Visit note: crop-spraying quadcopter for a farm-equipment rental firm

The customer rents machines to growers by the day and wants a battery-powered spraying quadcopter with a 10 litre payload. Renters land hard, return machines unwashed and stack them in the van with the propellers on. We should plan for 300 a year.

**Flying.** Take-off limit is 28 kg, and full throttle must lift at least 1.7 times that, for gusts. The firm already owns the batteries: pairs of six-cell 16 Ah packs, run in series at 44.4 V. Each pack is 195 x 77 x 67 mm with a QS8 plug, and a pair weighs 4.9 kg. Hovering with a full tank should take no more than 3 kW. It must fly programmed rows and follow sloping ground.

**Spraying.** It must empty the tank within 5 minutes over a swath of at least 4 m. Fertiliser and pesticide get everywhere, and it is hosed down afterwards.

**Handling.** One person lifts it, so no more than 12 kg without packs and liquid. For transport it must fit a rack space 900 x 900 mm and 650 mm high, propellers fitted. Getting it ready and changing packs must need no tools.

**Ground.** It stands in stubble, so we need 80 mm clear under everything except the landing gear. It must survive a 3 g landing at full take-off weight. The firm's own mechanic does the repairs, with hand tools.

**Money.** They will pay about 3,900 euros without batteries, so parts and labour must stay under 2,200 euros.

**Our side.** We are a small drone builder with an assembly hall, a router and a machine shop. Within a day's drive we have casters, sheet-metal shops, plastics and rubber moulders, extruders, composite suppliers, electronics assemblers and platers.

**Design reasoning**

**How large the propellers must be**

I start with weight. If I hold the machine to 9.8 kg dry, packs and liquid bring it to 24.7 kg, under the 28 kg limit. The 3 kW in hover then sets the propellers. Four 30-inch discs have 1.82 m², so the ideal power at 24.7 kg is 242^1.5 / √(2 × 1.2 × 1.82) = 1.8 kW. Taking 0.68 for blades, motor and controller together, and 80 W for pump and electronics, I get 2.7 kW. With 24-inch propellers the same sum gives 3.4 kW, so they are out.

I put the rotors on a 1,200 mm diagonal, with the arms 48° from the cross axis. The front pair then stands 803 mm apart, and the 762 mm discs clear each other by 41 mm. That is tight, but a longer diagonal adds arm length and bending.

At 28 kg each rotor needs about 680 W at 2,950 rpm, or 2.2 N m. The chosen 100 rpm/V motor is rated at 2.5 N m and peaks at 6. Full throttle should give 135 N a rotor for about 4.3 N m. The motor drives the hub directly, on two 6901 bearings.

At full throttle a 70 g blade pulls 0.07 × 0.167 × 434² = 2.2 kN. A bolt standing only in the hub would take that as a cantilever, so a plate on the hub's post holds its upper end. The 8 mm shoulder then sees 22 MPa in double shear and about 100 MPa in bending. Hub and plate have their bores placed within 0.02 mm so that both bolts go in. Renters will break blades, so they are moulded glass-filled nylon round a bronze bush, not laid-up carbon.

**A joint that thrust closes**

With rigid arms the pods alone span 885 x 974 mm, so the arms must fold or come off. Removable arms would have a hose and a high-current plug remade every day in spray. I fold them.

Thrust acts 298 mm outside the pin: 135 × 0.298 = 40 N m. With the pin above the tube, the latch underneath would carry all of that, some 0.8 kN. I put the pin 25.5 mm under the arm's axis, and the arm folds down. Thrust now presses the faces together at the top. They bear only from 12 mm above the axis upward, so the pin sees at most 40 / 0.0375 = 1.07 kN, or 19 MPa in double shear at 6 mm. If fork and tongue load it evenly, it also bends at about 200 MPa, which is close to the yield of annealed 303 stainless. An arm hangs on this pin in flight, so it is turned from 17-4 PH stainless, which aged to H1025 yields at about 1,000 MPa. How evenly it is loaded still wants a load test. The latch holds only the arm's weight on the ground: 1.1 kg at 298 mm is 3.2 N m, about 62 N at the catch, or three times that in a 3 g landing. Its hooks wedge at 4°, which takes up play and is too shallow for load to lift them.

The hinge halves are milled 6061, because pin bores, faces and clamps must agree. The arms are bought carbon tubes, 35 x 31 mm inside the fold and 30 x 27 mm outside. The weakest free section is at the hose slot, with about 50 MPa at full thrust. Dog-point set screws key the tubes, so that a wet clamp can't let a rotor twist.

Leads and hose run inside. Folding through 95° about a pin 25.5 mm away asks for 25.5 × 1.66 = 42 mm of extra length. The hose is coiled in the outer tube, with the cores wound into it, to give that and draw it back.

**Two plates and a skin**

The arm roots are clamped between two plates. At the clamp, 63 N m over 46 mm puts 1.4 kN into each plate. A single plate would have to carry it in bending. Carbon sheet would be stiffer, but the cost aim decides for routed phenolic laminate, 2.5 mm below and 3 mm above. It also insulates under the power board. The arm clamps are sawn from an extruded profile.

The canopy and the skin under the body are vacuum-formed ASA. At 300 a year an injection mould of that size would weigh on every machine, while a forming tool is cheap. Forming asks for drafted walls and routed openings. Foam seals close the arches round the arms.

**Ten litres between the legs**

The liquid changes by 10 kg in flight, so it belongs under the middle. The packs could sit on top of the body, but that would raise 4.9 kg by some 200 mm, and the machine would tip more easily on a slope. I lay them on the tank's deck, under the body, where they slide in from the rear between two stops 197 mm apart and under a strap. They lie aft, against the weight of the filler nose.

The tank is rotationally moulded HDPE with a 2.5 mm wall: it resists the chemicals, and the tool suits the volume. The two-piece mould releases no thread, so the neck and the blind screw bosses are bought and spin-welded.

A diaphragm pump of 5 L/min feeds four nozzles, one under each rotor, where the downwash carries the spray. At 3 bar they pass 2.4 L/min. Each drop rod hangs in a rubber boot, so it gives when it strikes a plant.

**Landing gear**

Three g at 28 kg is 824 N, or 206 N a leg. The legs splay 21.5° to skids 542 mm apart. At the socket's mouth that makes 206 × sin 21.5° × 0.364 = 27.5 N m. An 18 x 1 mm tube of 6061 has a section modulus of 215 mm³, so it sees 128 MPa, about half its yield. On one skid two legs see 256 MPa, about the yield, so a thicker wall has to be worked out. Milled sockets hold the legs, and a post over each ties the two plates, so the lower one isn't bent alone. The tees are moulded nylon halves; the skid tees use one shape for both halves. A bent leg is a sawn tube that the mechanic can change with hex keys and a small spanner.

**Power, sensing and assembly**

The packs feed a heavy-copper board through glands. Each arm has its own plug; its 80 A fuse isn't in the model yet. Two satellite receivers stand on folding masts, away from the heavy currents, and a radar on the crossbar reads the ground.

The lower plate comes first, with skin, sockets, tees and board. Arm clamps, posts and top plate follow. Finished arms slide in and are bolted, then come legs and skids. The tank, complete with pump and tray, slides in low and is lifted between its clamps. Arm plugs are reached through a well under the canopy, so an arm can be changed without touching the board.

**Check against the visit note**

- Payload: 10 L. I estimate 10.9 L brim full; to be measured.
- Take-off: 24.7 kg at the design mass of 9.8 kg. My tally of the pieces, without leads and hoses, comes nearer 10.7 kg, which would make 25.6 kg. That leaves them 2.4 kg under the 28 kg limit; met. Under the 12 kg lifting limit it leaves 1.3 kg, so they have to be added up and the machine weighed.
- Lift: 4 × 135 / 275 = 1.96 times the limit, where 1.7 is asked; met by calculation, thrust to be tested.
- Hover: 2.7 to 2.9 kW with a full tank, leads and hoses not counted; 11.4 kg dry would reach the 3 kW allowed. To be tested. At 28 kg it would be about 3.3 kW.
- Rows and slopes: receivers and radar are fitted; to be tested in flight.
- Tank empty: 10 / 2.4 = 4.2 min of the 5 allowed; met at 3 bar. Swath: to be tested.
- Rack: about 755 x 790 mm over blades swung in by 70°, and 556 mm high with masts up, inside 900 x 900 x 650; met while the blades stay there. Only friction holds them, so that is to be tested in a van, and a clip added if they swing out. Without blades it is about 0.61 m long.
- No tools: levers, strap and plugs are worked by hand; met, though a pack passes only 3 mm under the battery leads' glands.
- Stubble: 94 mm under the radar, the lowest point, against 80; met.
- 3 g landing: the leg tubes hold by calculation on four legs, but not yet on one skid; plates, tees and tank bosses await a drop test.
- Repairs: blades, arms and legs come off with hex keys and spanners; met.
- Hosing down: glands, membranes, bungs and seals are in place, but the canopy's 8 mm holes for the masts' leads still need grommets; to be tested.
- Cost: not costed, so the 2,200 euros aren't shown; parts and labour have to be priced. Laminate plates, formed skins, the rotationally moulded tank, nylon blades and sawn profiles serve it.

Some weak spots stay open. Four rotors leave no way home after a motor fails. So that it can't fall on anyone, the flight controller must keep it inside a fence, set back 30 m from the edge of ground cleared of people. It must also hold it to 5 m/s and to 5 m over the ground, and cut all motors once it tips past 60°. None of this is in the model yet. Stopping at the fence takes 5 m for a second's delay and 5² / (2 × 2.5) = 5 m of braking. A fall from 5 m lasts √(2 × 5 / 9.81) = 1.0 s and carries it 5 m further. I double these 15 m for wind, position error and the push of the rotors that still turn. That allowance is an estimate, so no machine may go to a renter until it has been tried over empty ground with a motor cut. Where people can't be kept 30 m off the crop, a strip stays unsprayed; the firm has yet to be asked whether that will do. The 41 mm between tips is small, and the motor has only 12 % in hand at 28 kg; how far the arms give and how hot the motor runs must be worked out before release. There is no stop button: the radio disarms the motors, and pulling a battery plug isolates them. That doesn't protect hands among the blades, so the flight controller blocks the throttle signals by itself at power-up and whenever the radio disarms. It frees them only when the sealed switch on the canopy's rear has been pressed and 40 s have run out, enough to walk those 30 m at 1 m/s.

design.py (build123d, millimetres) builds the pieces and their assembly, and ends with product, the parts list, where each made piece names the folder of its shop programs. Its other words: bodies: what moves as one, the first standing still; joins: how the copies of a body hold; joints: a tree, each at 0 in the pose drawn; stops: copies that meet at the end of a range; springs: their two ends; cables: drawn only; order: each copy with the way it comes from, and how far; show: about six seconds of the product at work; carries: the load of its use; yearly: how many are made in a year; spec: the ratings, loads, sizes and flows of such a product; drives: what moves each axis; tools: tool points with their payload; balances: it walks, flies, swims or balances; tolerances: datums, sizes and fits that matter, by piece. Part 1 of 4:

FILE: design.py
"""10-litre folding spray quadcopter. The nose, with the filler cap, points to -Y."""

import functools
import math
from collections import namedtuple

from build123d import *


def sin(degrees):
    return math.sin(math.radians(degrees))


def cos(degrees):
    return math.cos(math.radians(degrees))


def tan(degrees):
    return math.tan(math.radians(degrees))


BOTH = (-1, 1)
PX, NX, PY, NY, UP, DOWN = (1, 0, 0), (-1, 0, 0), (0, 1, 0), (0, -1, 0), (0, 0, 1), (0, 0, -1)
PITCH = {3: 0.5, 4: 0.7, 5: 0.8, 6: 1.0}  # ISO metric coarse
CLEAR = {3: 3.4, 4: 4.5}
CLAMP_PLAY, SEAT_PLAY = 0.1, 0.2  # tubes in slit clamps, and in sockets: room for the tube's tolerance or for epoxy
CLOSE = {3: 3.1, 4: 4.1}  # holes in which a screw locates and clocks a tube
SUCTION_HOSE, PUMP_HOSE, MAIN_HOSE, ARM_HOSE, HOSE_GRIP = 12, 10, 8, 6, 10  # outside; every port is a push-in socket of its hose's size
BATTERY_LEAD, MOTOR_LEAD, THROTTLE_LEAD = 8, 4.2, 2.4  # over the silicone: 6 AWG, 12 AWG, three thin cores

# ---- Layout. An arm's own frame has X along the tube, outward, and Z up.
ARM_Z, ARM_ANGLE = 423, 48
ARM_ANGLES = (180 + ARM_ANGLE, -ARM_ANGLE, ARM_ANGLE, 180 - ARM_ANGLE)  # arms 1 and 3 turn anticlockwise
ROTOR_R, FOLD_R = 600, 309
PROP_ANGLES = (127, 59, 136, 48)

# ---- Centre body
BODY_X, BODY_Y, BODY_CORNER = 134, 150, 167  # half sizes of the canopy's rim
CANOPY_Z, CANOPY_WALL, CANOPY_EDGE, CANOPY_DRAFT = 400, 2, 6, 4
FORMED_OVER = 0.3  # the formed wall may come out this much thicker under the lamp
CANOPY_ROOF_X = (57, (104, 70), (33, 82))  # height of the crease, then (distance out, height) up to the crown
CANOPY_ROOF_FRONT = (52, (100, 79), (30, 83))
CANOPY_ROOF_REAR = (55, (120, 69), (45, 83))
CANOPY_ROOF_CORNER = (54, (93, 90))
CHEEK_ANGLE, CHEEK_DIP, CHEEK_EDGE = 22, 17, (88, 77)  # the facet each side of the panel: which way it falls, how steeply, and a point (distance out, height) on it
PANEL_FOOT, PANEL_RISE, PANEL_EDGE = (116, 59), 3.5, 5  # the raised trapezoid on the front slope: half widths below and above, and how far it stands out
PANEL_FROM, PANEL_TO = 17, 55  # along the slope, from the crease: where it begins to narrow, and its upper edge
ARCH_W, ARCH_H, ARCH_SPRING, ARCH_BLEND = 68, 48, 25, 12  # each takes the whole corner
DIMPLE_X, DIMPLE_R, DIMPLE_DEPTH = 63, 10, 2
POST_X, POST_W, POST_BAR, POST_LENGTH, POST_SCREW = 58, 20, 15, 14, 9
LEAD_HOLE_Y, LEAD_HOLE_Z, LEAD_HOLE_D = 28, 3, 8  # open at the rim, so that the canopy lifts off the masts' leads
STATUS_Z, STATUS_D, STATUS_H, STATUS_HOLE, STATUS_STEM = 36, 24, 7, 8, 5  # status lamp on the rear face
BREATHER_Z, BREATHER_HOLE = 19, 5
SWITCH_X, SWITCH_D, SWITCH_H, SWITCH_HOLE, SWITCH_STEM = -34, 18, 4, 12, 8  # arming switch, level with the status lamp
SHELL_WALL, SHELL_INSET, SHELL_DEPTH, SHELL_EDGE, SHELL_RIM = 1.5, 2.2, 4.5, 3.5, 3.6
PLATE_T, TOP_T, PLATE_INSET = 2.5, 3, 7
SADDLE_FROM, SADDLE_L, SADDLE_W, SADDLE_H = 116, 40, 50, 21.5
SADDLE_GAP, SADDLE_WALL, SADDLE_LEG = 0.5, 3, 8
SADDLE_BOLTS = [(x, s * 21) for x in (6, SADDLE_L - 6) for s in BOTH]
SADDLE_TO = SADDLE_FROM + SADDLE_L
LOWER_Z, TOP_Z = ARM_Z - SADDLE_H - PLATE_T, ARM_Z + SADDLE_H  # undersides of the two plates
FLOOR_Z, SHELL_Z = LOWER_Z + PLATE_T, LOWER_Z - SHELL_WALL
TOP_X, TOP_Y, TOP_ARM_W = 108, 118, 58
LEG_POST = (20, 10, 2 * SADDLE_H)
WELL_X, WELL_Y, WELL_CORNER, WELL_LAP = 55, 60, 22, 10
WELL_SCREWS = [(sx * (WELL_X + WELL_LAP / 2), sy * 30) for sx in BOTH for sy in BOTH]
WELL_SLOT_Y, WELL_SLOT = 44, (50, 14)
GROMMET_Y, GROMMET_HOLE, GROMMET_BORE, MEMBRANE_T, PIERCED_R = 104, 30, 24, 1.5, 7
FRONT_LEADS = {"left whip": (180, 2), "right whip": (0, 2), "radar": (90, 3)}  # direction from the grommet's middle, and thickness
REAR_LEADS = {"pump plus": (255, 2), "pump minus": (220, 2), "pump speed": (185, 2), "level": (150, 2), "meter": (320, 2)}
GLAND_X, GLAND_Y, GLAND_D, GLAND_HOLE, GLAND_ROOM, GLAND_THREAD, GLAND_NUT_T = 32, 100, 16, 16.3, 25, 8, 5  # M16 x 1.5
GLAND_BEND, GLAND_L = 3 * BATTERY_LEAD, 22  # the elbow leads aft, 10 over the packs
SEAL_T, SEAL_LAP, SEAL_FOOT, SEAL_BORE = 10, 0.5, 21, 29  # as cut; the tube stretches it, and the arch squeezes it by a third over the tube
BOARD_R, BOARD_CORNER, BOARD_T, BOARD_LIFT = 52, 62, 2, 6
BOARD_SCREWS = [(sx * 45, 0) for sx in BOTH] + [(0, sy * 45) for sy in BOTH]
BOARD_Z = FLOOR_Z + BOARD_LIFT
SOCKET_R, XT90_PITCH, XT90_HOLE = 48, 10.9, 3.8  # AMASS XT90PW
BATTERY_PADS, BATTERY_HOLE = {"plus": (11, 6), "minus": (-11, 6)}, 6
PUMP_OUTLET, MODULE_OUTLET, XT30_PITCH = (-33, 0), (0, -33), 5  # AMASS XT30
TEE_X, TEE_DROP, TEE_EYE = 82, 8.5, 11.5

# ---- Arms. The fold's own frame has its origin on the arm's axis, where the halves meet.
INNER_TUBE, INNER_BORE, OUTER_TUBE, OUTER_BORE = 35, 31, 30, 27
INNER_D, OUTER_D, FLANGE_D, FLANGE_T = 38.5, 34, 40, 6  # the two sleeves, and the flange of each at the mating face
INNER_L, INNER_SEAT, OUTER_L, OUTER_SEAT = 53, 13, 56, 14  # lengths, and where the tubes end
FOLD_BORE, MOUTH_R = 26, 2
PAD_Z, FACE_RELIEF = 12, 0.3  # the halves bear on a pad at the top, far from the pin; under it the inner half's face is set back
RIB_T, RIB_EDGE, INNER_PINCH_Y, OUTER_PINCH_Y, PINCH_FROM_END = 11, 3.5, 21.5, 19.5, 6  # a rib along each side, with a pinch screw near its end
SPOT_D, FOLD_SLIT, SAW_D, SAW_DIP, SAW_RUN = 6, 1, 32, 2, 16  # each rib is slit by a saw that dips so far into the bore and runs so far along it
SET_SCREW, SET_SCREW_L, DOG_D, DOG_L = 4, 8, 2.5, 2  # ISO 4028, sunk in one rib of each half: its dog stands in the tube's wall, so that the arm can't twist
DOG_HOLE, DOG_FROM_END = 2.6, 5  # in the tube, where bending leaves it unstressed
PIN_X, PIN_Z, PIN_D, PIN_PLAY = -7, -25.5, 6, 0.03
FORK_W, FORK_R, FORK_L, FORK_CORNER, TONGUE_W, TONGUE_R, SIDE_PLAY = 32, 7, 18, 6, 14, 6, 0.2
HEEL_L, GUSSET_X, BUFFER = 8.5, 10, (5, 12, 3)  # the hand lets the arm down onto the buffer
BUFFER_X = BUFFER[0] / 2 - FORK_L
FOLD_RANGE = 95  # folded, the nozzles come up to the crossbar
CATCH_X, CATCH_Z, LATCH_PIN, LATCH_PIN_L, LUG_R = -7, 26, 4, 16, 4  # catch and pivot are like dowels, each in a narrow lug
CATCH_LUG_W = 6  # the hooks pass clear of its root
LATCH_R, LATCH_RANGE = 16, 18  # from the pivot to the hooks' faces
LATCH_WEDGE, LATCH_SPARE = 4, 1.5  # slope of the hooks, and the room over the catch for them to drop further
CATCH_DROP = LATCH_R * tan(LATCH_WEDGE)  # their faces are arcs about a point this far under the pivot
LATCH_X, LATCH_Z = CATCH_X - LATCH_PIN / 2 + LATCH_R, CATCH_Z + CATCH_DROP
NECK_W, NECK_STEP, NECK_TO = 8, 20.5, 22  # the neck that carries the lever, and its step under the spring
LATCH_W, LATCH_TOP, LATCH_BEVEL, LATCH_NOSE, LATCH_STEP, LATCH_TAIL, TAIL_TOP, HOOK_TIP = 14, 36.5, 1.5, -15, 28, 32, 31, 23.5
LATCH_RAMP = 45  # slope of the lead-in under the nose, on which the catch lifts the lever
CHANNEL_TOP, CHANNEL_TO = 31.5, 26.5  # the lever is a channel that straddles both lugs
SPRING_X, SPRING_D, SPRING_WIRE, SPRING_SEAT, SPRING_L, SPRING_FREE, SPRING_COILS = 18, 5, 0.7, 18.5, 15, 18, 9
BLEND, CROOK = 5.2, 3.2  # roots of ribs and lugs on the sleeves, and inside corners seen from the side: room for the cutters
HOSE_SLOT_X, HOSE_SLOT = 205, (34, 11)
TUBE_FROM = SADDLE_FROM - 2
BUNG_D, BUNG_L, BUNG_CORE_Y, BUNG_THROTTLE = 33.5, 10, 6.5, (8, 7)  # the leads pass each side of the root bolt

# ---- Pods. A pod's own frame has its origin where the rotor's axis crosses the arm's.
POD_D, POD_WALL, POD_TOP, POD_BOTTOM, POD_DECK = 82, 2.5, 8, -18, 4
CLAMP_D, CLAMP_END, CLAMP_ROOT, NECK_END, TUBE_END = 36, -97, -44, -66, -55
EAR_W, EAR_Z, EAR_END, SLIT = 17, -26, -70, 3
PINCH_X, PINCH_Z, LOCK_X = (-91, -77), -21.5, -61
PASSAGE_D, PASSAGE_L, PASSAGE_Z, LAMP_X, LAMP_THREAD = 18, 22, -5.5, -50, 4
COVER_PCD, COVER_BOSS, COVER_T, COVER_D, COVER_DROP, COVER_WALL = 70, 9, 2.5, 80, 7, 2
MOTOR_PCD, PHASE_X, PHASE_HOLE = 36, 30, 13
MOTOR_H, MOTOR_SEAM, SPIGOT_D, SPIGOT_H = 32, 1.5, 14, 3
STATOR_D, STATOR_Z, STATOR_H, TEETH, MAGNETS, SHAFT_D = 72, 8, 18, 24, 28, 12
BEARING_D, BEARING_W, BEARING_Z = 24, 6, (3, 21)  # 6901
ESC_SIZE, ESC_SCREW_Y, ESC_EAR_T, ESC_BLOCK, ESC_BLOCK_X = (40, 44, 9), 27, 2.5, (10, 20, 8), 11
HUB_L, HUB_W, HUB_H, HUB_FLANGE, HUB_FLANGE_T = 82, 24, 14.5, 44, 3
HUB_SCREWS = [(sx * 8, sy * 16) for sx in BOTH for sy in BOTH]
PIVOT_R, ROOT_R, ROOT_T, ROOT_GAP, HUB_PLATE_T, PLATE_SCREW_X = 30, 15, 6.5, 0.5, 3, 11
PIVOT_D, PIVOT_PLAY, SHOULDER_L, PIVOT_THREAD, PIVOT_THREAD_L = 8, 0.03, 16, 6, 11  # ISO 7379
ROOT_BUSH_D, WASHER_D, WASHER_T, WAVE_GAP = 12, 18, 1, 0.7  # the wave washer presses through the bush, in a gap of 0.55 to 0.85
EYE_H, EYE_FOOT = 8, 20  # the root is thickened round its bush
POST_H = EYE_H + 2 * WASHER_T + WAVE_GAP
PIVOT_SEAT = SHOULDER_L - HUB_PLATE_T - POST_H  # how deep the bolt's shoulder stands in the hub
# Blade of 30 x 11 inch: radius, leading edge, trailing edge, pitch angle, thickness, height of the leading edge
BLADE_ROWS = ((64, 15, -21, 11, 6, 2), (84, 16, -35, 17, 5.2, 3), (115, 19, -43, 19, 4.4, 4), (160, 22, -39, 15.5, 4.1, 4), (210, 22, -32, 12, 3.8, 4),
              (260, 20, -26, 9.7, 3.4, 4), (310, 18, -19, 8.2, 2.9, 4), (350, 15, -14, 7.2, 2.4, 4), (372, 11, -10, 6.8, 2, 4), (381, 4, -4, 6.7, 1.6, 3.5))
BLADE_SHANK, BLADE_LAND = 20, (1.4, 0.9)  # blunt edges for the mould to part on
BOOT_FLANGE, BOOT_FLANGE_T, BOOT_D, BOOT_L, BOOT_SOCKET, BOOT_SCREW = 38, 4, 24, 50, 28, 15.5
BOOT_BORE, BOOT_GRIP, BOOT_RING_T = 14, 17, 2
ROD_D, ROD_L, TUBE_WALL = 18, 88, 1
BOOT_Z = POD_BOTTOM - COVER_DROP
ROD_Z = BOOT_Z - BOOT_L + BOOT_SOCKET - ROD_L  # the rod's lower end

# ---- Landing gear. A leg's own frame has its origin under the body, Z up the leg and X outward.
SKID_X, SKID_Z, SKID_HALF, SLEEVE_D, SLEEVE_L, SLEEVE_END, SLEEVE_BORE = 271, 14, 264, 28, 162, 5, 16.5
LEG_Y, LEG_SPLAY, LEG_D, BAR_D, BAR_Z = 68, 21.5, 18, 16, 128
LEG_TOP_X = SKID_X - (LOWER_Z - SKID_Z) * tan(LEG_SPLAY)
LEG_RUN = (LOWER_Z - SKID_Z) / cos(LEG_SPLAY)
BAR_RUN = (LOWER_Z - BAR_Z) / cos(LEG_SPLAY)
BAR_X = LEG_TOP_X + BAR_RUN * sin(LEG_SPLAY)
FOOT_IN, FOOT_OUT, FOOT_W, FOOT_T, BOSS_D, BOSS_AF, BOSS_L = 17, 13, 34, 13, 25, 23, 50
LEG_SEAT, LEG_BOLT = 18, 38
LEG_L = LEG_RUN - LEG_SEAT - LEG_D / 2
FOOT_SCREW_X, FOOT_SCREW_Y = (-9.5, 1), 10.5
FOOT_SCREWS = [(x, s * FOOT_SCREW_Y) for x in FOOT_SCREW_X for s in BOTH]
TEE_WALL, TEE_GAP, TEE_HALF, TEE_RISE, TEE_EAR, TEE_EAR_T, TEE_PAD = 3, 0.5, 18, 36, (15, 30), 3.5, 8
BAR_GAP, BAR_BOLT, BAR_SLEEVE = 13, 24, 31
RADAR_X, RADAR_SPAN, RADAR_SIZE, RADAR_DROP, RADAR_PLATE_T = -160, 56, (62, 62, 17), 15, 2
RADAR_CLAMP_T, RADAR_FOOT, RADAR_FOOT_T, RADAR_SCREW_Y = 8, 54, 4, 21
RADAR_Z = BAR_Z - RADAR_DROP - RADAR_PLATE_T

# ---- Tank. Its own frame has its origin in the middle of the deck that carries the batteries.
TANK_Z, TANK_WALL, TANK_EDGE = 284, 2.5, 9
TANK_STANDOFF, INSERT_FLANGE, INSERT_D, INSERT_L, INSERT_HEAD = 30, 1.5, 9, 10, 15
CLAMP_RUN, TANK_CLAMP_L, CLAMP_FOOT_Y, CLAMP_FOOT_T, CLAMP_EAR_Y, WHIP_AT = 132, 26, -24, 5, 15.5, (-12, -12)
CLAMP_FLOAT_HOLE, TANK_WASHER = 7, (4.3, 12, 1.6)  # the screw floats 1.5 each way, for the moulding's scatter
NOSE_Y, NOSE_R, NOSE_TOP, FILLER_Y = -312, 62, 35, -250
TANK_FRONT, TANK_REAR, BAY_X, BAY_SLOPE, CHANNEL_Y = -188, 166, 82, 20, 30
SUMP_Z, SUMP_END, REAR_SLOPE, OUTLET_AT, LEVEL_AT = -149, 62, 35, (14, 42), (-28, 30)
FILLER_D, FILLER_PITCH, FILLER_BORE, FILLER_H = 100, 8, 84, 21  # S100 x 8 buttress thread, under the cap
FILLER_FLANGE, FILLER_FLANGE_T, FILLER_SPIGOT = 105, 3, 90
CAP_D, CAP_H, CAP_TOP, CAP_EDGE, GASKET_T, GASKET_SQUEEZE, VENT_D = 112, 23, 3.5, 3, 3, 0.9, 5
CAP_FLUTES, FLUTE_D, FLUTE_DEPTH, FLUTE_L = 72, 3.5, 0.6, 15  # fine ribs for wet gloves
TRAY_W, TRAY_FROM, TRAY_TO, STRAP_X, STRAP_W, STRAP_T = 160, -105, 152, 48, 28, 1.5
STOP_Y, STOP_SCREW_X, STOP_W, STOP_H, STOP_RAMP = (-81, 128), 70, 12, 6, 10  # 197 between the stops; the packs lie aft, against the tank's nose
TRAY_SCREWS = [(sx * STOP_SCREW_X, y) for y in STOP_Y for sx in BOTH]
PUMP_UP, PUMP_X, PUMP_LIFT, PUMP_FEET = 56, -12, 29, (40, 31)  # along the rear slope
PUMP_HEAD_X, PUMP_HEAD_D, PUMP_INLET_DROP, STRAINER_DIP, STRAINER_L = 14, 48, 19, 24, 68
METER_X, METER_Z, METER_SCREW = 56, -44, 17  # its top lies under the tray's, so that the packs slide out over it

# ---- Masts. A mast's own frame has its origin on the pivot, X outward.
MAST_X, MAST_Z, MAST_RANGE = 158, 406, 150
BRACKET_W, BRACKET_IN, BRACKET_BACK, BRACKET_TOP, BRACKET_T = 32, -50, -21, 8, 8
BRACKET_SCREWS = [(-40, s * 9) for s in BOTH]
KNUCKLE_W, KNUCKLE_T, KNUCKLE_H, KNUCKLE_SEAT = 12, 10, 22, 10
DISC, DISC_PAIR_H = (4.2, 10, 0.6), 1.35  # two disc springs, 1.7 free: 500 N, which holds 6 N on the antenna
MAST_D, MAST_L, SEAT_D, SEAT_H, SEAT_DEPTH, GPS_D, GPS_H = 4, 122, 22, 12, 8, 58, 14  # the mast rings at 31 Hz, under the rotors' 36 to 69
SEAT_Z = KNUCKLE_SEAT + MAST_L - SEAT_DEPTH


# ======================================================================== Modelling helpers
# kind: "drill", "ream", "tap" (blind), "tap through" or "sink" (with a seat for an ISO 10642 head)
Hole = namedtuple("Hole", "at along d depth kind", defaults=["drill"])


def rod(at, along, d, length):
    return Solid.make_cylinder(d / 2, length, Plane(at, z_dir=along))


def cut_holes(holes):
    """Cuts these holes in the part that is being built. A blind thread's core hole runs three pitches further."""
    tools = []
    for h in holes:
        outside = Vector(h.at) - Vector(h.along) * 0.5
        tools.append(rod(outside, h.along, h.d, h.depth + 0.5))
        if h.kind == "tap":
            tools.append(rod(h.at, h.along, h.d - PITCH[h.d], h.depth + 3 * PITCH[h.d]))
        if h.kind == "sink":
            tools.append(Solid.make_cone(h.d + 0.5, 0.5, h.d, Plane(outside, z_dir=h.along)))
    for tool in tools:
        add(tool, mode=Mode.SUBTRACT)


def round_corners(corners):
    """Rounds the corners (x, y, radius) of the sketch that is being built."""
    for x, y, *radius in corners:
        if radius and radius[0]:
            fillet(vertices().sort_by_distance((x, y, 0))[0], radius[0])


def outline(plane, corners):
    """A sketch through corners (x, y) or (x, y, radius)."""
    turn = sum(a[0] * b[1] - a[1] * b[0] for a, b in zip(corners, [*corners[1:], corners[0]]))
    with BuildSketch(plane) as sketch:
        Polygon(*[c[:2] for c in corners][:: 1 if turn > 0 else -1], align=None)
        round_corners(corners)
    return sketch.sketch


def mirrored(half):
    """A whole outline from its right half."""
    return [*half, *[(-c[0], *c[1:]) for c in reversed(half)]]


def turned(corners):
    """Revolves the section (radius, z) about Z, in the part that is being built."""
    revolve(outline(Plane.XZ, corners), Axis.Z)


def spun(point, degrees):
    return (point[0] * cos(degrees) - point[1] * sin(degrees), point[0] * sin(degrees) + point[1] * cos(degrees))


def faceted(views, radius, inset=0):
    """A convex body that has these outlines (plane, corners), its edges rounded. With inset: the room inside such a wall."""
    with BuildPart() as body:
        for k, (plane, corners) in enumerate(views):
            with BuildSketch(plane):
                add(outline(Plane.XY, corners))
                offset(amount=-radius, kind=Kind.INTERSECTION)
            extrude(amount=600, both=True, mode=Mode.INTERSECT if k else Mode.ADD)
        offset(amount=radius - inset, kind=Kind.ARC)
    return body.part


def octagon(half_x, half_y, corner):
    """The body's plan: a rectangle whose corners are cut square to the arms."""
    quarter = [(half_x, (corner - half_x * cos(ARM_ANGLE)) / sin(ARM_ANGLE)), ((corner - half_y * sin(ARM_ANGLE)) / cos(ARM_ANGLE), half_y)]
    return mirrored([(x, -y) for x, y in reversed(quarter)] + quarter)


def upright(degrees):
    """The upright plane through the middle whose X runs that way."""
    return Plane((0, 0, 0), x_dir=(cos(degrees), sin(degrees), 0), z_dir=(sin(degrees), -cos(degrees), 0))


def on_arms(points):
    """Points (x, y) of an arm's frame, on all four arms."""
    return [spun(p, a) for a in ARM_ANGLES for p in points]


def on_circle(diameter, first=45):
    return [spun((diameter / 2, 0), first + 90 * k) for k in range(4)]


# ======================================================================== Centre body
def canopy_flank(half, roof):
    """One side of an outline of the canopy, from below its rim up to the crown."""
    crease, *crown = roof
    below = 20
    return [(half + below * tan(CANOPY_DRAFT), -below), (half - crease * tan(CANOPY_DRAFT), crease), *crown]


def canopy_view(half, roof, opposite=None):
    return canopy_flank(half, roof) + [(-x, z) for x, z in reversed(canopy_flank(half, opposite or roof))]


FRONT_CREASE = Vector(0, CANOPY_ROOF_FRONT[0] * tan(CANOPY_DRAFT) - BODY_Y, CANOPY_ROOF_FRONT[0])
UP_THE_SLOPE = (Vector(0, -CANOPY_ROOF_FRONT[1][0], CANOPY_ROOF_FRONT[1][1]) - FRONT_CREASE).normalized()
FRONT_SLOPE = Plane(FRONT_CREASE, x_dir=PX, z_dir=Vector(PX).cross(UP_THE_SLOPE))


def canopy_panel(inset):
    """The raised trapezoid on the front slope. It runs down into the front wall and the corners, and keeps just inside them."""
    (wide, narrow), foot, inside = PANEL_FOOT, 20, 0.3
    top, sunk = (FRONT_SLOPE.from_local_coords((0, along, PANEL_RISE)) for along in (PANEL_TO + foot, -foot))
    views = [(FRONT_SLOPE, mirrored([(wide, -3 * foot), (wide, PANEL_FROM), (narrow, PANEL_TO)])),
             (Plane.YZ, [(sunk.Y, foot), (top.Y, foot), (top.Y, top.Z), (sunk.Y, sunk.Z)]),
             (Plane.YZ, canopy_view(BODY_Y - inside, (100,)))]
    return faceted(views + [(upright(s * ARM_ANGLE), canopy_view(BODY_CORNER - inside, (100,))) for s in BOTH], PANEL_EDGE, inset)


@functools.cache
def canopy_body(inset=0):
    """The canopy's outside, or the room in it, running on below the rim."""
    far, (out, high) = 250, CHEEK_EDGE
    cheek = [(-far, -30), (far, -30), (far, high - (far - out) * tan(CHEEK_DIP)), (-far, high + (far + out) * tan(CHEEK_DIP))]
    views = [(Plane.XZ, canopy_view(BODY_X, CANOPY_ROOF_X)), (Plane.YZ, canopy_view(BODY_Y, CANOPY_ROOF_REAR, CANOPY_ROOF_FRONT))]
    views += [(upright(s * ARM_ANGLE), canopy_view(BODY_CORNER, CANOPY_ROOF_CORNER)) for s in BOTH]
    views += [(upright(a), cheek) for a in (-CHEEK_ANGLE, 180 + CHEEK_ANGLE)]
    crease = CANOPY_ROOF_REAR[0]
    away = (DIMPLE_R - DIMPLE_DEPTH - 1) * cos(45)
    with BuildPart() as body:
        add(faceted(views, CANOPY_EDGE, inset))
        add(canopy_panel(inset))
        with Locations(*[(s * DIMPLE_X, crease * tan(CANOPY_DRAFT) - BODY_Y - away, crease + away) for s in BOTH]):
            Sphere(DIMPLE_R + inset, mode=Mode.SUBTRACT)
    return body.part


POST_GLUE = 0.1
POST_FACE = BODY_Y - (FLOOR_Z - CANOPY_Z) * tan(CANOPY_DRAFT) - CANOPY_WALL / cos(CANOPY_DRAFT) - POST_GLUE  # at the post's foot


def side_hole(s, y, z, d):
    return Hole((s * (BODY_X - z * tan(CANOPY_DRAFT)), y, z), (-s * cos(CANOPY_DRAFT), 0, -sin(CANOPY_DRAFT)), d, 3)


BREATHER = side_hole(1, LEAD_HOLE_Y, BREATHER_Z, BREATHER_HOLE)
STATUS = Hole((0, BODY_Y - STATUS_Z * tan(CANOPY_DRAFT), STATUS_Z), (0, -cos(CANOPY_DRAFT), -sin(CANOPY_DRAFT)), STATUS_HOLE, 3)
SWITCH = STATUS._replace(at=(SWITCH_X, *STATUS.at[1:]), d=SWITCH_HOLE)
CANOPY_HOLES = [side_hole(s, LEAD_HOLE_Y, LEAD_HOLE_Z, LEAD_HOLE_D) for s in BOTH] + [BREATHER, STATUS, SWITCH]


def arm_opening(plane, grow, foot):
    """A segmental arch that stands on the plane's X axis, with straight sides down to foot."""
    half, spring = ARCH_W / 2 + grow, ARCH_SPRING + grow / 2
    with BuildSketch(plane) as sketch:
        with BuildLine():
            Polyline((-half, spring), (-half, foot), (half, foot), (half, spring))
            ThreePointArc((half, spring), (0, ARCH_H + grow), (-half, spring))
        make_face()
        round_corners([(s * half, spring, ARCH_BLEND + grow) for s in BOTH])
    return sketch.sketch


ARCH_DEPTH = 16  # the cutter passes the walls on both sides of the corner


def make_canopy():
    with BuildPart() as canopy:
        add(canopy_body())
        add(canopy_body(CANOPY_WALL), mode=Mode.SUBTRACT)
        split(bisect_by=Plane.XY, keep=Keep.TOP)
        for a in ARM_ANGLES:
            extrude(arm_opening(Plane((*spun((BODY_CORNER + 1, 0), a), 0), x_dir=(-sin(a), cos(a), 0), z_dir=(cos(a), sin(a), 0)), 0, -1), -ARCH_DEPTH, mode=Mode.SUBTRACT)
        cut_holes(CANOPY_HOLES)
    return canopy.part


POST_HOLES = [Hole((0, -POST_SCREW, 0), UP, 3, 8, "tap")]


def make_canopy_post():
    """Is bonded inside the canopy, and takes a screw from under the body; its face leans as the wall does."""
    with BuildPart() as post:
        extrude(outline(Plane.YZ, [(-POST_LENGTH, 0), (0, 0), (-POST_BAR * tan(CANOPY_DRAFT), POST_BAR), (-POST_LENGTH, POST_BAR)]), POST_W / 2, both=True)
        cut_holes(POST_HOLES)
    return post.part


ROOT_BOLT_X = SADDLE_FROM + SADDLE_L / 2
SADDLE_BOLT_XY = on_arms([(SADDLE_FROM + x, y) for x, y in SADDLE_BOLTS])
ROOT_BOLT_XY = on_arms([(ROOT_BOLT_X, 0)])
# Of a leg socket's two rows of screws, the one nearer the middle comes down through the top plate and a post.
LEG_POST_XY, FOOT_SCREW_XY = ([(sx * (LEG_TOP_X + x), sy * (LEG_Y + s * FOOT_SCREW_Y)) for sx in BOTH for sy in BOTH for x in FOOT_SCREW_X] for s in BOTH)
BRACKET_SCREW_XY = [(s * (MAST_X + x), y) for s in BOTH for x, y in BRACKET_SCREWS]
POST_SCREW_XY = [(sx * POST_X, sy * (POST_FACE - POST_SCREW)) for sy in BOTH for sx in BOTH]
TEE_PLACES = [Pos(0, 0, SHELL_Z - TEE_DROP)] + [Pos(s * TEE_X, 0, SHELL_Z - TEE_DROP) * Rot(0, 0, s * 90) for s in BOTH]
TEE_SCREW_XY = [tuple((p * Pos(TEE_EYE, TEE_EYE)).position)[:2] for p in TEE_PLACES]
GROMMET_XY = [(0, s * GROMMET_Y) for s in BOTH]
GLAND_XY = [(s * GLAND_X, GLAND_Y) for s in BOTH]


def through(points, d, thickness, kind="drill"):
    return [Hole((x, y, thickness), DOWN, d, thickness + 0.5, kind) for x, y in points]


NUT_ROOM = 11  # the lower shell stays clear of nuts and heads, so that they bear on the plate
SHELL_HOLES = (through(SADDLE_BOLT_XY + ROOT_BOLT_XY + BOARD_SCREWS, NUT_ROOM, SHELL_WALL) + through(BRACKET_SCREW_XY, CLEAR[4], SHELL_WALL)
               + through(POST_SCREW_XY + TEE_SCREW_XY, CLEAR[3], SHELL_WALL))
NOTCH_X, NOTCH_W = LEG_TOP_X - FOOT_IN - 3, FOOT_W + 2  # the leg sockets bear on the plate too


@functools.cache
def shell_body(inset=0):
    """The lower shell's outside, or the room in it, running on above the rim."""
    def view(half):
        return mirrored([(half - SHELL_INSET - SHELL_DEPTH * tan(CANOPY_DRAFT), 0), (half - SHELL_INSET + (20 - SHELL_DEPTH) * tan(CANOPY_DRAFT), 20)])
    return faceted([(Plane.XZ, view(BODY_X)), (Plane.YZ, view(BODY_Y)), *[(upright(s * ARM_ANGLE), view(BODY_CORNER)) for s in BOTH]], SHELL_EDGE, inset)


def make_lower_shell():
    with BuildPart() as shell:
        add(shell_body())
        add(shell_body(SHELL_WALL), mode=Mode.SUBTRACT)
        split(bisect_by=Plane.XY.offset(SHELL_RIM), keep=Keep.BOTTOM)
        with BuildSketch():
            with GridLocations(2 * NOTCH_X + 60, 2 * LEG_Y, 2, 2):
                RectangleRounded(60, NOTCH_W, 4)
        extrude(amount=2 * SHELL_DEPTH, mode=Mode.SUBTRACT)
        cut_holes(SHELL_HOLES + through(GROMMET_XY, GROMMET_HOLE, SHELL_WALL) + through(GLAND_XY, GLAND_ROOM, SHELL_WALL))
    return shell.part


LOWER_HOLES = (through(SADDLE_BOLT_XY + POST_SCREW_XY + TEE_SCREW_XY + BOARD_SCREWS, CLEAR[3], PLATE_T) + through(ROOT_BOLT_XY + FOOT_SCREW_XY + LEG_POST_XY + BRACKET_SCREW_XY, CLEAR[4], PLATE_T))


def make_lower_plate():
    with BuildPart() as plate:
        extrude(outline(Plane.XY, [(*c, 6) for c in octagon(BODY_X - PLATE_INSET, BODY_Y - PLATE_INSET, BODY_CORNER - PLATE_INSET)]), PLATE_T)
        with Locations(*GROMMET_XY):
            Cylinder(GROMMET_HOLE / 2, 3 * PLATE_T, mode=Mode.SUBTRACT)
        cut_holes(LOWER_HOLES + through(GLAND_XY, GLAND_HOLE, PLATE_T))
    return plate.part


CLINCH_SHANK = 4.2


def well(grow):
    x, y, cut = WELL_X + grow, WELL_Y + grow, WELL_CORNER + grow * 0.6
    return outline(Plane.XY, mirrored([(x - cut, -y, 6), (x, cut - y, 6), (x, y - cut, 6), (x - cut, y, 6)]))


TOP_HOLES = through(SADDLE_BOLT_XY, CLEAR[3], TOP_T) + through(WELL_SCREWS, CLINCH_SHANK, TOP_T) + through(ROOT_BOLT_XY + LEG_POST_XY, CLEAR[4], TOP_T)


def make_top_plate():
    """A ring round the well that reaches over the leg posts, cut back between the arms."""
    near, far = (spun((SADDLE_TO, s * TOP_ARM_W / 2), ARM_ANGLE) for s in BOTH)
    edge = LEG_Y - FOOT_SCREW_Y - LEG_POST[1] / 2 - 3
    quarter = [(TOP_X, edge - 8, 8), (near[0], edge, 3), (*near, 3), (*far, 3), (35, TOP_Y, 20)]
    with BuildPart() as plate:
        extrude(outline(Plane.XY, mirrored([(x, -y, r) for x, y, r in reversed(quarter)] + quarter)), TOP_T)
        extrude(well(0), TOP_T, mode=Mode.SUBTRACT)
        cut_holes(TOP_HOLES)
    return plate.part


LEG_POST_X = sum(FOOT_SCREW_X) / 2
LEG_POST_HOLES = through([(x - LEG_POST_X, 0) for x in FOOT_SCREW_X], CLEAR[4], LEG_POST[2])


def make_leg_post():
    """Stands between the plates over a leg socket: the leg's moment goes into both as a couple, and doesn't bend the lower one."""
    with BuildPart() as post:
        Box(*LEG_POST, align=(Align.CENTER, Align.CENTER, Align.MIN))
        cut_holes(LEG_POST_HOLES)
    return post.part


WELL_HOLES = through(WELL_SCREWS, CLEAR[3], PLATE_T)


def make_well_cover():
    with BuildPart() as cover:
        extrude(well(WELL_LAP), PLATE_T)
        with BuildSketch():
            with Locations(*[(0, s * WELL_SLOT_Y) for s in BOTH]):
                SlotOverall(*WELL_SLOT)
        extrude(amount=PLATE_T, mode=Mode.SUBTRACT)
        cut_holes(WELL_HOLES)
    return cover.part


SADDLE_HOLES = [Hole((x, y, SADDLE_H), DOWN, CLEAR[3], SADDLE_H) for x, y in SADDLE_BOLTS] + [Hole((SADDLE_L / 2, 0, SADDLE_H), DOWN, CLOSE[4], 6)]


def make_arm_saddle():
    """Half of the clamp on an arm's root: a length of extruded profile."""
    leg, crown = SADDLE_W / 2 - SADDLE_LEG, 6
    back = INNER_TUBE / 2 + SADDLE_WALL
    with BuildPart() as saddle:
        with BuildSketch(Plane.YZ):
            with Locations((0, SADDLE_GAP / 2)):
                Rectangle(SADDLE_W, SADDLE_H - SADDLE_GAP / 2, align=(Align.CENTER, Align.MIN))
            with BuildSketch(mode=Mode.SUBTRACT):
                with Locations(*[(s * (leg + crown) / 2, SADDLE_H) for s in BOTH]):
                    Rectangle(leg - crown, SADDLE_H)
                Circle(back, mode=Mode.SUBTRACT)
            round_corners([(s * leg, math.sqrt(back**2 - leg**2), 1.5) for s in BOTH])
            Circle(INNER_TUBE / 2, mode=Mode.SUBTRACT)
        extrude(amount=SADDLE_L)
        cut_holes(SADDLE_HOLES)
    return saddle.part


def make_arm_seal():
    """Foam, stretched over the tube; the edge of the canopy's arch bites into it."""
    with BuildPart() as seal:
        extrude(arm_opening(Plane.XY.shift_origin((0, CANOPY_Z - ARM_Z, 0)), SEAL_LAP, ARM_Z - SEAL_FOOT - CANOPY_Z), SEAL_T)
        Cylinder(SEAL_BORE / 2, 3 * SEAL_T, mode=Mode.SUBTRACT)
    return seal.part


SOCKET_PIN_R = SOCKET_R - 1.5
SOCKET_PINS = on_arms([(SOCKET_PIN_R, s * XT90_PITCH / 2) for s in BOTH])
OUTLET_PINS = [(PUMP_OUTLET[0], PUMP_OUTLET[1] + s * XT30_PITCH / 2) for s in BOTH] + [(MODULE_OUTLET[0] + s * XT30_PITCH / 2, MODULE_OUTLET[1]) for s in BOTH]


def make_distribution_board():
    with BuildPart() as board:
        extrude(outline(Plane.XY, octagon(BOARD_R, BOARD_R, BOARD_CORNER)), BOARD_T)
        cut_holes(through(BOARD_SCREWS, 3.2, BOARD_T) + through(BATTERY_PADS.values(), BATTERY_HOLE, BOARD_T) + through(SOCKET_PINS, XT90_HOLE, BOARD_T) + through(OUTLET_PINS, 2.7, BOARD_T))
    return board.part


# ======================================================================== Arms and folds
def fold_section(x, d, pinch_y, lugs=()):
    """A hinge half's section at x: a circle with a rib on each side, and lugs (width, z of the tip), all blended into it."""
    with BuildSketch(Plane.YZ.offset(x)) as section:
        Circle(d / 2)
        RectangleRounded(2 * (pinch_y + RIB_EDGE), RIB_T, 1.5)
        for width, tip in lugs:
            with Locations((0, tip / 2)):
                Rectangle(width, abs(tip))
        offset(amount=BLEND)
        offset(amount=-BLEND)
    return section.sketch


def pinch_holes(x, y):
    return [hole for s in BOTH for hole in (Hole((x, s * y, RIB_T / 2), DOWN, CLEAR[3], RIB_T / 2), Hole((x, s * y, -FOLD_SLIT / 2), DOWN, 3, RIB_T / 2 + 0.5, "tap through"))]


def saw_y(tube_d):
    """How far from the arm's axis the slitting saw's centre runs."""
    return (tube_d + SAW_D) / 2 - SAW_DIP


def pinch_clamp(end, tube_d, pinch_y):
    """Makes a clamp of the sleeve that ends at that x, in the part that is being built: a socket, and in each rib a slit with a screw across it."""
    inward = -math.copysign(1, end)
    x = end + inward * PINCH_FROM_END
    socket((end, 0, 0), (inward, 0, 0), tube_d + CLAMP_PLAY, abs(end) - (INNER_SEAT if end < 0 else OUTER_SEAT))
    with BuildSketch() as slits:
        with Locations(*[(end, s * saw_y(tube_d)) for s in BOTH]):
            SlotCenterToCenter(2 * SAW_RUN, SAW_D)
    extrude(slits.sketch, FOLD_SLIT / 2, both=True, mode=Mode.SUBTRACT)
    for s in BOTH:
        add(rod((x, s * pinch_y, RIB_T / 2), UP, SPOT_D, RIB_T), mode=Mode.SUBTRACT)
    cut_holes(pinch_holes(x, pinch_y))


def set_screw_hole(x, tube_d, pinch_y):
    """Through the rib on the +Y side, behind the end of its slit."""
    edge = pinch_y + RIB_EDGE
    return Hole((x, edge, 0), NY, SET_SCREW, edge - tube_d / 2 + 0.5, "tap through")


def loom_way(start, length):
    """The bore through a hinge half, rounded where it meets the mating face, in the part that is being built."""
    add(rod((start, 0, 0), PX, FOLD_BORE, length), mode=Mode.SUBTRACT)
    fillet(edges().filter_by(GeomType.CIRCLE).filter_by(lambda edge: abs(edge.radius - FOLD_BORE / 2) < 0.01).sort_by_distance((0, 0, 0))[0], MOUTH_R)


DOWEL_SEAT = LATCH_PIN - 0.02
INNER_HOLES = [Hole((PIN_X, FORK_W / 2, PIN_Z), NY, PIN_D, FORK_W + 0.5, "ream"), Hole((CATCH_X, CATCH_LUG_W / 2 + 0.5, CATCH_Z), NY, DOWEL_SEAT, CATCH_LUG_W + 1, "ream")]
INNER_SET_HOLE = set_screw_hole(-INNER_SEAT - DOG_FROM_END, INNER_TUBE, INNER_PINCH_Y)
FORK_SLOT, FORK_Z = TONGUE_W + SIDE_PLAY, PIN_Z - FORK_R


def make_inner_hinge():
    """Fixed half of the fold: a clamp on the inner tube, the fork below and the lug for the latch's catch above."""
    fork, lug, lug_x, top = (FORK_W, FORK_Z), (CATCH_LUG_W, CATCH_Z + LUG_R), CATCH_X - LUG_R, CATCH_Z + LUG_R
    with BuildPart() as hinge:
        for start, d, lugs in ((-INNER_L, INNER_D, []), (-FORK_L, INNER_D, [fork]), (lug_x, INNER_D, [fork, lug]), (-FLANGE_T, FLANGE_D, [fork, lug])):
            extrude(fold_section(start, d, INNER_PINCH_Y, lugs), -start)
        side = [(-INNER_L, -FLANGE_D / 2), (-FORK_L, -FLANGE_D / 2), (-FORK_L, FORK_Z, FORK_CORNER), (0, FORK_Z, FORK_R), (0, top, LUG_R + 2), (lug_x, top, LUG_R), (lug_x, FLANGE_D / 2), (-INNER_L, FLANGE_D / 2)]
        extrude(outline(Plane.XZ, side), INNER_D, both=True, mode=Mode.INTERSECT)
        with Locations((0, 0, -INNER_D / 2)):
            Box(2 * FORK_L, FORK_SLOT, FORK_W, align=(Align.CENTER, Align.CENTER, Align.MAX), mode=Mode.SUBTRACT)
        pinch_clamp(-INNER_L, INNER_TUBE, INNER_PINCH_Y)
        loom_way(-INNER_L, INNER_L)
        with BuildSketch(Plane.YZ):
            with Locations((0, PAD_Z)):
                Rectangle(2 * FLANGE_D, PAD_Z - FORK_Z, align=(Align.CENTER, Align.MAX))
        extrude(amount=-FACE_RELIEF, mode=Mode.SUBTRACT)
        cut_holes(INNER_HOLES + [INNER_SET_HOLE])
    return hinge.part


LEAD_IN = 0.4


def socket(at, along, d, depth):
    """A bore with a lead-in, in the part that is being built."""
    add(rod(at, along, d, depth), mode=Mode.SUBTRACT)
    add(Solid.make_cone(d / 2 + LEAD_IN, d / 2, LEAD_IN, Plane(at, z_dir=along)), mode=Mode.SUBTRACT)


OUTER_HOLES = [Hole((PIN_X, TONGUE_W / 2, PIN_Z), NY, PIN_D, TONGUE_W + 0.5, "ream"), Hole((LATCH_X, NECK_W / 2, LATCH_Z), NY, DOWEL_SEAT, NECK_W + 0.5, "ream")]
OUTER_SET_HOLE = set_screw_hole(OUTER_SEAT + DOG_FROM_END, OUTER_TUBE, OUTER_PINCH_Y)
SPRING_POCKET = Hole((SPRING_X, 0, NECK_STEP), DOWN, SPRING_D + 0.5, NECK_STEP - SPRING_SEAT)
HEEL_Z, TONGUE_TOP = PIN_Z - HEEL_L, PIN_Z + TONGUE_R


def tongue_side():
    """The tongue from the side: round about the pin, with a blunt heel that lands flat on the buffer, and a gusset up to the sleeve."""
    land = -PIN_Z - INNER_D / 2 - BUFFER[2]
    crook, toe = (tuple(Vector(PIN_X, PIN_Z) + spun((-x, land), FOLD_RANGE))[:2] for x in (math.sqrt(TONGUE_R**2 - land**2), HEEL_L))
    with BuildSketch(Plane.XZ) as side:
        add(outline(Plane.XY, [(0, 0), (0, TONGUE_TOP), (PIN_X, TONGUE_TOP), crook, (*toe, 0.8), (1, toe[1], 12), (GUSSET_X, -FLANGE_D / 2 - 3), (GUSSET_X, 0)]))
        with Locations((PIN_X, PIN_Z)):
            Circle(TONGUE_R)
        round_corners([(*crook, CROOK)])
    return side.sketch


def make_outer_hinge():
    """Moving half of the fold: a clamp on the outer tube, the tongue below and the latch's neck above."""
    tongue, neck, top, back = (TONGUE_W, HEEL_Z - 1), (NECK_W, LATCH_Z + LUG_R), LATCH_Z + LUG_R, LATCH_X + LUG_R + 1
    with BuildPart() as hinge:
        for end, d, lugs in ((OUTER_L, OUTER_D, []), (NECK_TO, OUTER_D, [neck]), (GUSSET_X, OUTER_D, [neck, tongue]), (FLANGE_T, FLANGE_D, [neck, tongue])):
            extrude(fold_section(0, d, OUTER_PINCH_Y, lugs), end)
        with BuildSketch(Plane.XZ):
            add(outline(Plane.XY, [(0, -FLANGE_D / 2 - 3), (OUTER_L, -FLANGE_D / 2 - 3), (OUTER_L, NECK_STEP), (back, NECK_STEP, CROOK), (back, top, LUG_R + 1), (0, top, 2)]))
            add(Plane.XZ.to_local_coords(tongue_side()))
        extrude(amount=OUTER_D, both=True, mode=Mode.INTERSECT)
        extrude(tongue_side(), TONGUE_W / 2, both=True)
        pinch_clamp(OUTER_L, OUTER_TUBE, OUTER_PINCH_Y)
        loom_way(0, OUTER_L)
        cut_holes(OUTER_HOLES + [OUTER_SET_HOLE, SPRING_POCKET])
    return hinge.part


CLIP_GROOVE, CLIP_T = 5, 0.7  # DIN 6799
PIN_HEAD, PIN_END = (10, 2), 2.6


def make_hinge_pin():
    """The head's underside is at z = 0."""
    r, groove, end = (PIN_D - PIN_PLAY) / 2, -FORK_W - 0.1, -FORK_W - PIN_END
    with BuildPart() as pin:
        turned([(0, PIN_HEAD[1]), (PIN_HEAD[0] / 2 - 0.4, PIN_HEAD[1]), (PIN_HEAD[0] / 2, PIN_HEAD[1] - 0.4), (PIN_HEAD[0] / 2, 0), (r, 0), (r, groove), (CLIP_GROOVE / 2, groove),
                (CLIP_GROOVE / 2, groove - CLIP_T - 0.05), (r, groove - CLIP_T - 0.05), (r, end + 0.5), (r - 0.5, end), (0, end)])
    return pin.part


LEVER_HOLES = [Hole((0, LATCH_W / 2, 0), NY, LATCH_PIN + 0.05, LATCH_W + 0.5, "ream")]
LEVER_POCKET = Hole((SPRING_X - LATCH_X, 0, CHANNEL_TOP - LATCH_Z), UP, SPRING_D + 1.5, SPRING_SEAT + SPRING_L - CHANNEL_TOP)
CHANNEL_W = NECK_W + SIDE_PLAY


def make_latch_lever():
    """Origin on its pivot. The spring wedges the two hooks behind the catch pin, which takes up the tolerances; the slope is too small for load to lift them."""
    nose, step, tail = (x - LATCH_X for x in (LATCH_NOSE, LATCH_STEP, LATCH_TAIL))
    top, thumb, tip, throat = (z - LATCH_Z for z in (LATCH_TOP, TAIL_TOP, HOOK_TIP, CATCH_Z + LATCH_PIN / 2 + LATCH_SPARE))
    toe = (OUTER_D / 2 - LATCH_Z + tail * sin(LATCH_RANGE)) / cos(LATCH_RANGE)  # it lands on the sleeve
    ear, half, ramp_top = -LUG_R - 0.4, LATCH_W / 2, tip + (-LATCH_R - 1 - nose) * tan(LATCH_RAMP)
    with BuildPart() as lever:
        with BuildSketch(Plane.XZ):
            add(outline(Plane.XY, [(nose, top, 1), (nose, ramp_top, 1), (-LATCH_R - 1, tip), (2 - LATCH_R, tip), (2 - LATCH_R, top)]))
            with Locations((0, -CATCH_DROP)):
                Circle(LATCH_R, mode=Mode.SUBTRACT)
            add(outline(Plane.XY, [(-LATCH_R - 1, top), (-LATCH_R - 1, throat), (-10, throat, 1.6), (-6, ear, 3), (3, ear, 6), (12, ear + 2, 20), (tail, toe), (tail, thumb, 1.5), (step, thumb, 1.6), (step, top, 1)]))
        extrude(amount=half, both=True)
        extrude(outline(Plane.YZ, mirrored([(half, -top), (half, top - LATCH_BEVEL), (half - LATCH_BEVEL, top)])), 2 * tail, both=True, mode=Mode.INTERSECT)
        with BuildSketch(Plane.XY.offset(CHANNEL_TOP - LATCH_Z)):
            with Locations((CHANNEL_TO - LATCH_X, 0)):
                RectangleRounded(3 * tail, CHANNEL_W, CROOK, align=(Align.MAX, Align.CENTER))
        extrude(amount=-LATCH_TOP, mode=Mode.SUBTRACT)
        cut_holes(LEVER_HOLES + [LEVER_POCKET])
    return lever.part


def make_latch_spring():
    with BuildPart() as spring:
        turned([(SPRING_D / 2 - SPRING_WIRE, 0), (SPRING_D / 2, 0), (SPRING_D / 2, SPRING_L), (SPRING_D / 2 - SPRING_WIRE, SPRING_L)])
    return spring.part


def tube(d, bore, length, holes=()):
    """A tube along X from the origin."""
    with BuildPart() as piece:
        with BuildSketch(Plane.YZ):
            Circle(d / 2)
            Circle(bore / 2, mode=Mode.SUBTRACT)
        extrude(amount=length)
        cut_holes(holes)
    return piece.part


def dog_hole(x, tube_d):
    """Through a tube's wall on the +Y side."""
    return Hole((x, tube_d / 2, 0), NY, DOG_HOLE, tube_d / 2)


def make_inner_tube():
    length = FOLD_R - INNER_SEAT - TUBE_FROM
    holes = [Hole((ROOT_BOLT_X - TUBE_FROM, 0, INNER_TUBE / 2), DOWN, CLOSE[4], INNER_TUBE + 1), dog_hole(length - DOG_FROM_END, INNER_TUBE)]
    with BuildPart() as piece:
        add(tube(INNER_TUBE, INNER_BORE, length, holes))
        with BuildSketch():
            with Locations((HOSE_SLOT_X - TUBE_FROM, 0)):
                SlotOverall(*HOSE_SLOT)
        extrude(amount=-INNER_TUBE, mode=Mode.SUBTRACT)
    return piece.part

def make_outer_tube():
    start = FOLD_R + OUTER_SEAT
    holes = [Hole((ROTOR_R + LOCK_X - start, OUTER_TUBE / 2, 0), NY, CLOSE[3], OUTER_TUBE + 1), dog_hole(DOG_FROM_END, OUTER_TUBE)]
    return tube(OUTER_TUBE, OUTER_BORE, ROTOR_R + TUBE_END - start, holes)


# ======================================================================== Pods and rotors
DECK_Z = POD_TOP - POD_DECK
POD_TOP_HOLES = [Hole((PHASE_X, 0, POD_TOP), DOWN, PHASE_HOLE, POD_DECK + 0.5)]
POD_BOTTOM_HOLES = ([Hole((x, y, DECK_Z), UP, CLEAR[4], POD_DECK + 0.5, "sink") for x, y in on_circle(MOTOR_PCD)] + [Hole((x, y, POD_BOTTOM), UP, 3, 7, "tap") for x, y in on_circle(COVER_PCD)]
                    + [Hole((LAMP_X, 0, POD_BOTTOM), UP, LAMP_THREAD, 7, "tap through")] + [Hole((0, s * ESC_SCREW_Y, DECK_Z), UP, 3, POD_DECK + 0.5, "tap through") for s in BOTH])
POD_SIDE_HOLES = ([Hole((x, EAR_W / 2, PINCH_Z), NY, CLEAR[3], EAR_W / 2) for x in PINCH_X] + [Hole((x, -EAR_W / 2, PINCH_Z), PY, 3, EAR_W / 2, "tap through") for x in PINCH_X]
                  + [Hole((LOCK_X, s * CLAMP_D / 2, 0), (0, -s, 0), 3, 4, "tap through") for s in BOTH])


def arch(plane, radius, foot):
    """A round arch about the origin, with straight sides down to foot."""
    with BuildSketch(plane) as sketch:
        Circle(radius)
        Rectangle(2 * radius, foot + radius, align=(Align.CENTER, Align.MAX))
        with Locations((0, -foot)):
            Rectangle(4 * radius, 4 * radius, align=(Align.CENTER, Align.MAX), mode=Mode.SUBTRACT)
    return sketch.sketch


def make_pod_base():
    """Carries the motor on its deck and the controller under it, and pinches the end of the arm."""
    r, room = CLAMP_D / 2, POD_D / 2 - POD_WALL
    with BuildPart() as pod:
        with BuildSketch(Plane.XY.offset(POD_BOTTOM)):
            Circle(POD_D / 2)
            Rectangle(-CLAMP_ROOT, CLAMP_D, align=(Align.MAX, Align.CENTER))
            round_corners([(-math.sqrt((POD_D / 2) ** 2 - r**2), s * r, 5.5) for s in BOTH])
        extrude(amount=POD_TOP - POD_BOTTOM)
        extrude(arch(Plane.YZ.offset(NECK_END), r, -POD_BOTTOM), CLAMP_ROOT - NECK_END)
        add(rod((CLAMP_END, 0, 0), PX, CLAMP_D, NECK_END - CLAMP_END))
        with BuildSketch(Plane.YZ.offset(CLAMP_END)):
            Circle(r)
            Rectangle(EAR_W, -EAR_Z, align=(Align.CENTER, Align.MAX))
            round_corners([(s * EAR_W / 2, -math.sqrt(r**2 - (EAR_W / 2) ** 2), 4.2) for s in BOTH])
        extrude(amount=NECK_END - CLAMP_END)
        with BuildSketch(Plane.XY.offset(POD_BOTTOM)):  # the controller's room
            Circle(room)
            with Locations(*on_circle(COVER_PCD)):
                Circle(COVER_BOSS / 2, mode=Mode.SUBTRACT)
            fillet([v for v in vertices() if abs(math.hypot(v.X, v.Y) - room) < 0.01 and min(abs(v.X), abs(v.Y)) > 1], 4.2)
        extrude(amount=DECK_Z - POD_BOTTOM, mode=Mode.SUBTRACT)
        socket((CLAMP_END, 0, 0), PX, OUTER_TUBE + CLAMP_PLAY, TUBE_END - CLAMP_END)
        add(rod((TUBE_END, 0, PASSAGE_Z), PX, PASSAGE_D, PASSAGE_L), mode=Mode.SUBTRACT)
        with BuildSketch():
            SlotCenterPoint((CLAMP_END, 0), (EAR_END, 0), SLIT)
        extrude(amount=EAR_Z, mode=Mode.SUBTRACT)
        cut_holes(POD_TOP_HOLES + POD_BOTTOM_HOLES + POD_SIDE_HOLES)
    return pod.part


BOOT_SCREW_XY = [(0, s * BOOT_SCREW) for s in BOTH]
DRAFT = 1.5


def make_pod_cover():
    """Its rim's upper face is at z = 0; the well in the middle carries the drop rod's boot."""
    well_r, lean, floor = BOOT_FLANGE / 2, COVER_DROP * tan(3), COVER_WALL - COVER_DROP
    with BuildPart() as cover:
        turned([(BOOT_BORE / 2, -COVER_DROP), (well_r, -COVER_DROP, 0.5), (well_r + lean, -COVER_T, 1), (COVER_D / 2 - 0.1, -COVER_T, 1), (COVER_D / 2, 0),
                (well_r + lean - COVER_WALL, 0, 1), (well_r - COVER_WALL, floor, 0.8), (BOOT_BORE / 2 + 0.1, floor)])
        with Locations(*[(x, y, floor - 0.5) for x, y in BOOT_SCREW_XY]):
            Cone(3.2, 3, -floor + 0.5, align=(Align.CENTER, Align.CENTER, Align.MIN))
        cut_holes([Hole((x, y, 0), DOWN, CLEAR[3], COVER_T + 1) for x, y in on_circle(COVER_PCD)] + [Hole((x, y, 0), DOWN, 2.3, COVER_DROP + 1) for x, y in BOOT_SCREW_XY])
    return cover.part


def make_rod_boot():
    """Lets the drop rod give when the nozzle strikes a plant. Its flange's upper face is at z = 0."""
    step = BOOT_SOCKET - BOOT_L
    with BuildPart() as boot:
        turned([(BOOT_BORE / 2, 0), (BOOT_FLANGE / 2, 0), (BOOT_FLANGE / 2, -BOOT_FLANGE_T, 1), (BOOT_D / 2 + 0.3, -BOOT_FLANGE_T), (BOOT_D / 2 - 0.3, -BOOT_L, 1),
                (BOOT_GRIP / 2, -BOOT_L), (BOOT_GRIP / 2, step), (BOOT_BORE / 2, step)])
        cut_holes([Hole((x, y, 0), DOWN, CLEAR[3], BOOT_FLANGE_T + 0.5) for x, y in BOOT_SCREW_XY])
    return boot.part


def make_boot_ring():
    """Spreads the two screws' load over the rubber flange."""
    with BuildPart() as piece:
        with BuildSketch():
            Circle(BOOT_FLANGE / 2)
            Circle(BOOT_D / 2 + 0.5, mode=Mode.SUBTRACT)
            with Locations(*BOOT_SCREW_XY):
                Circle(1.6, mode=Mode.SUBTRACT)
        extrude(amount=BOOT_RING_T)
    return piece.part


def make_drop_rod():
    return tube(ROD_D, ROD_D - 2 * TUBE_WALL, ROD_L)


HUB_HOLES = ([Hole((x, y, HUB_FLANGE_T), DOWN, CLEAR[3], HUB_FLANGE_T + 0.5) for x, y in HUB_SCREWS] + [Hole((s * PIVOT_R, 0, HUB_H), DOWN, PIVOT_THREAD, HUB_H + 0.5, "tap through") for s in BOTH]
             + [Hole((s * PLATE_SCREW_X, 0, HUB_H + POST_H), DOWN, 3, 8, "tap") for s in BOTH])
PIVOT_SEATS = [Hole((s * PIVOT_R, 0, HUB_H), DOWN, PIVOT_D, PIVOT_SEAT) for s in BOTH]
HUB_POST = PIVOT_R - ROOT_R - ROOT_GAP


def make_hub():
    """Sits on the bell's spigot. Each blade bolt's shoulder is tightened on the floor of a bored seat; the post in the middle carries the plate and stops the blades."""
    with BuildPart() as hub:
        with BuildSketch():
            Circle(HUB_FLANGE / 2)
            SlotOverall(HUB_L, HUB_W)
            round_corners([(sx * math.sqrt(HUB_FLANGE**2 - HUB_W**2) / 2, sy * HUB_W / 2, 5.5) for sx in BOTH for sy in BOTH])
        extrude(amount=HUB_FLANGE_T)
        with BuildSketch():
            SlotOverall(HUB_L, HUB_W)
        extrude(amount=HUB_H)
        Box(2 * HUB_POST, HUB_W, HUB_H + POST_H, align=(Align.CENTER, Align.CENTER, Align.MIN))
        socket((0, 0, 0), UP, SPIGOT_D, HUB_H + POST_H)
        cut_holes(HUB_HOLES + PIVOT_SEATS)
    return hub.part


HUB_PLATE_BORES = through([(s * PIVOT_R, 0) for s in BOTH], PIVOT_D, HUB_PLATE_T)


def hub_plate_blank():
    with BuildPart() as plate:
        with BuildSketch():
            SlotOverall(HUB_L, HUB_W)
            Circle(SPIGOT_D / 2 - 2, mode=Mode.SUBTRACT)
            with Locations(*[(s * PLATE_SCREW_X, 0) for s in BOTH]):
                Circle(CLEAR[3] / 2, mode=Mode.SUBTRACT)
        extrude(amount=HUB_PLATE_T)
    return plate.part


def make_hub_plate():
    """The fork's upper cheek. It ties the two blade bolts together, so that each shoulder bears its blade's 2.2 kN in double shear."""
    with BuildPart() as plate:
        add(hub_plate_blank())
        cut_holes(HUB_PLATE_BORES)
    return plate.part
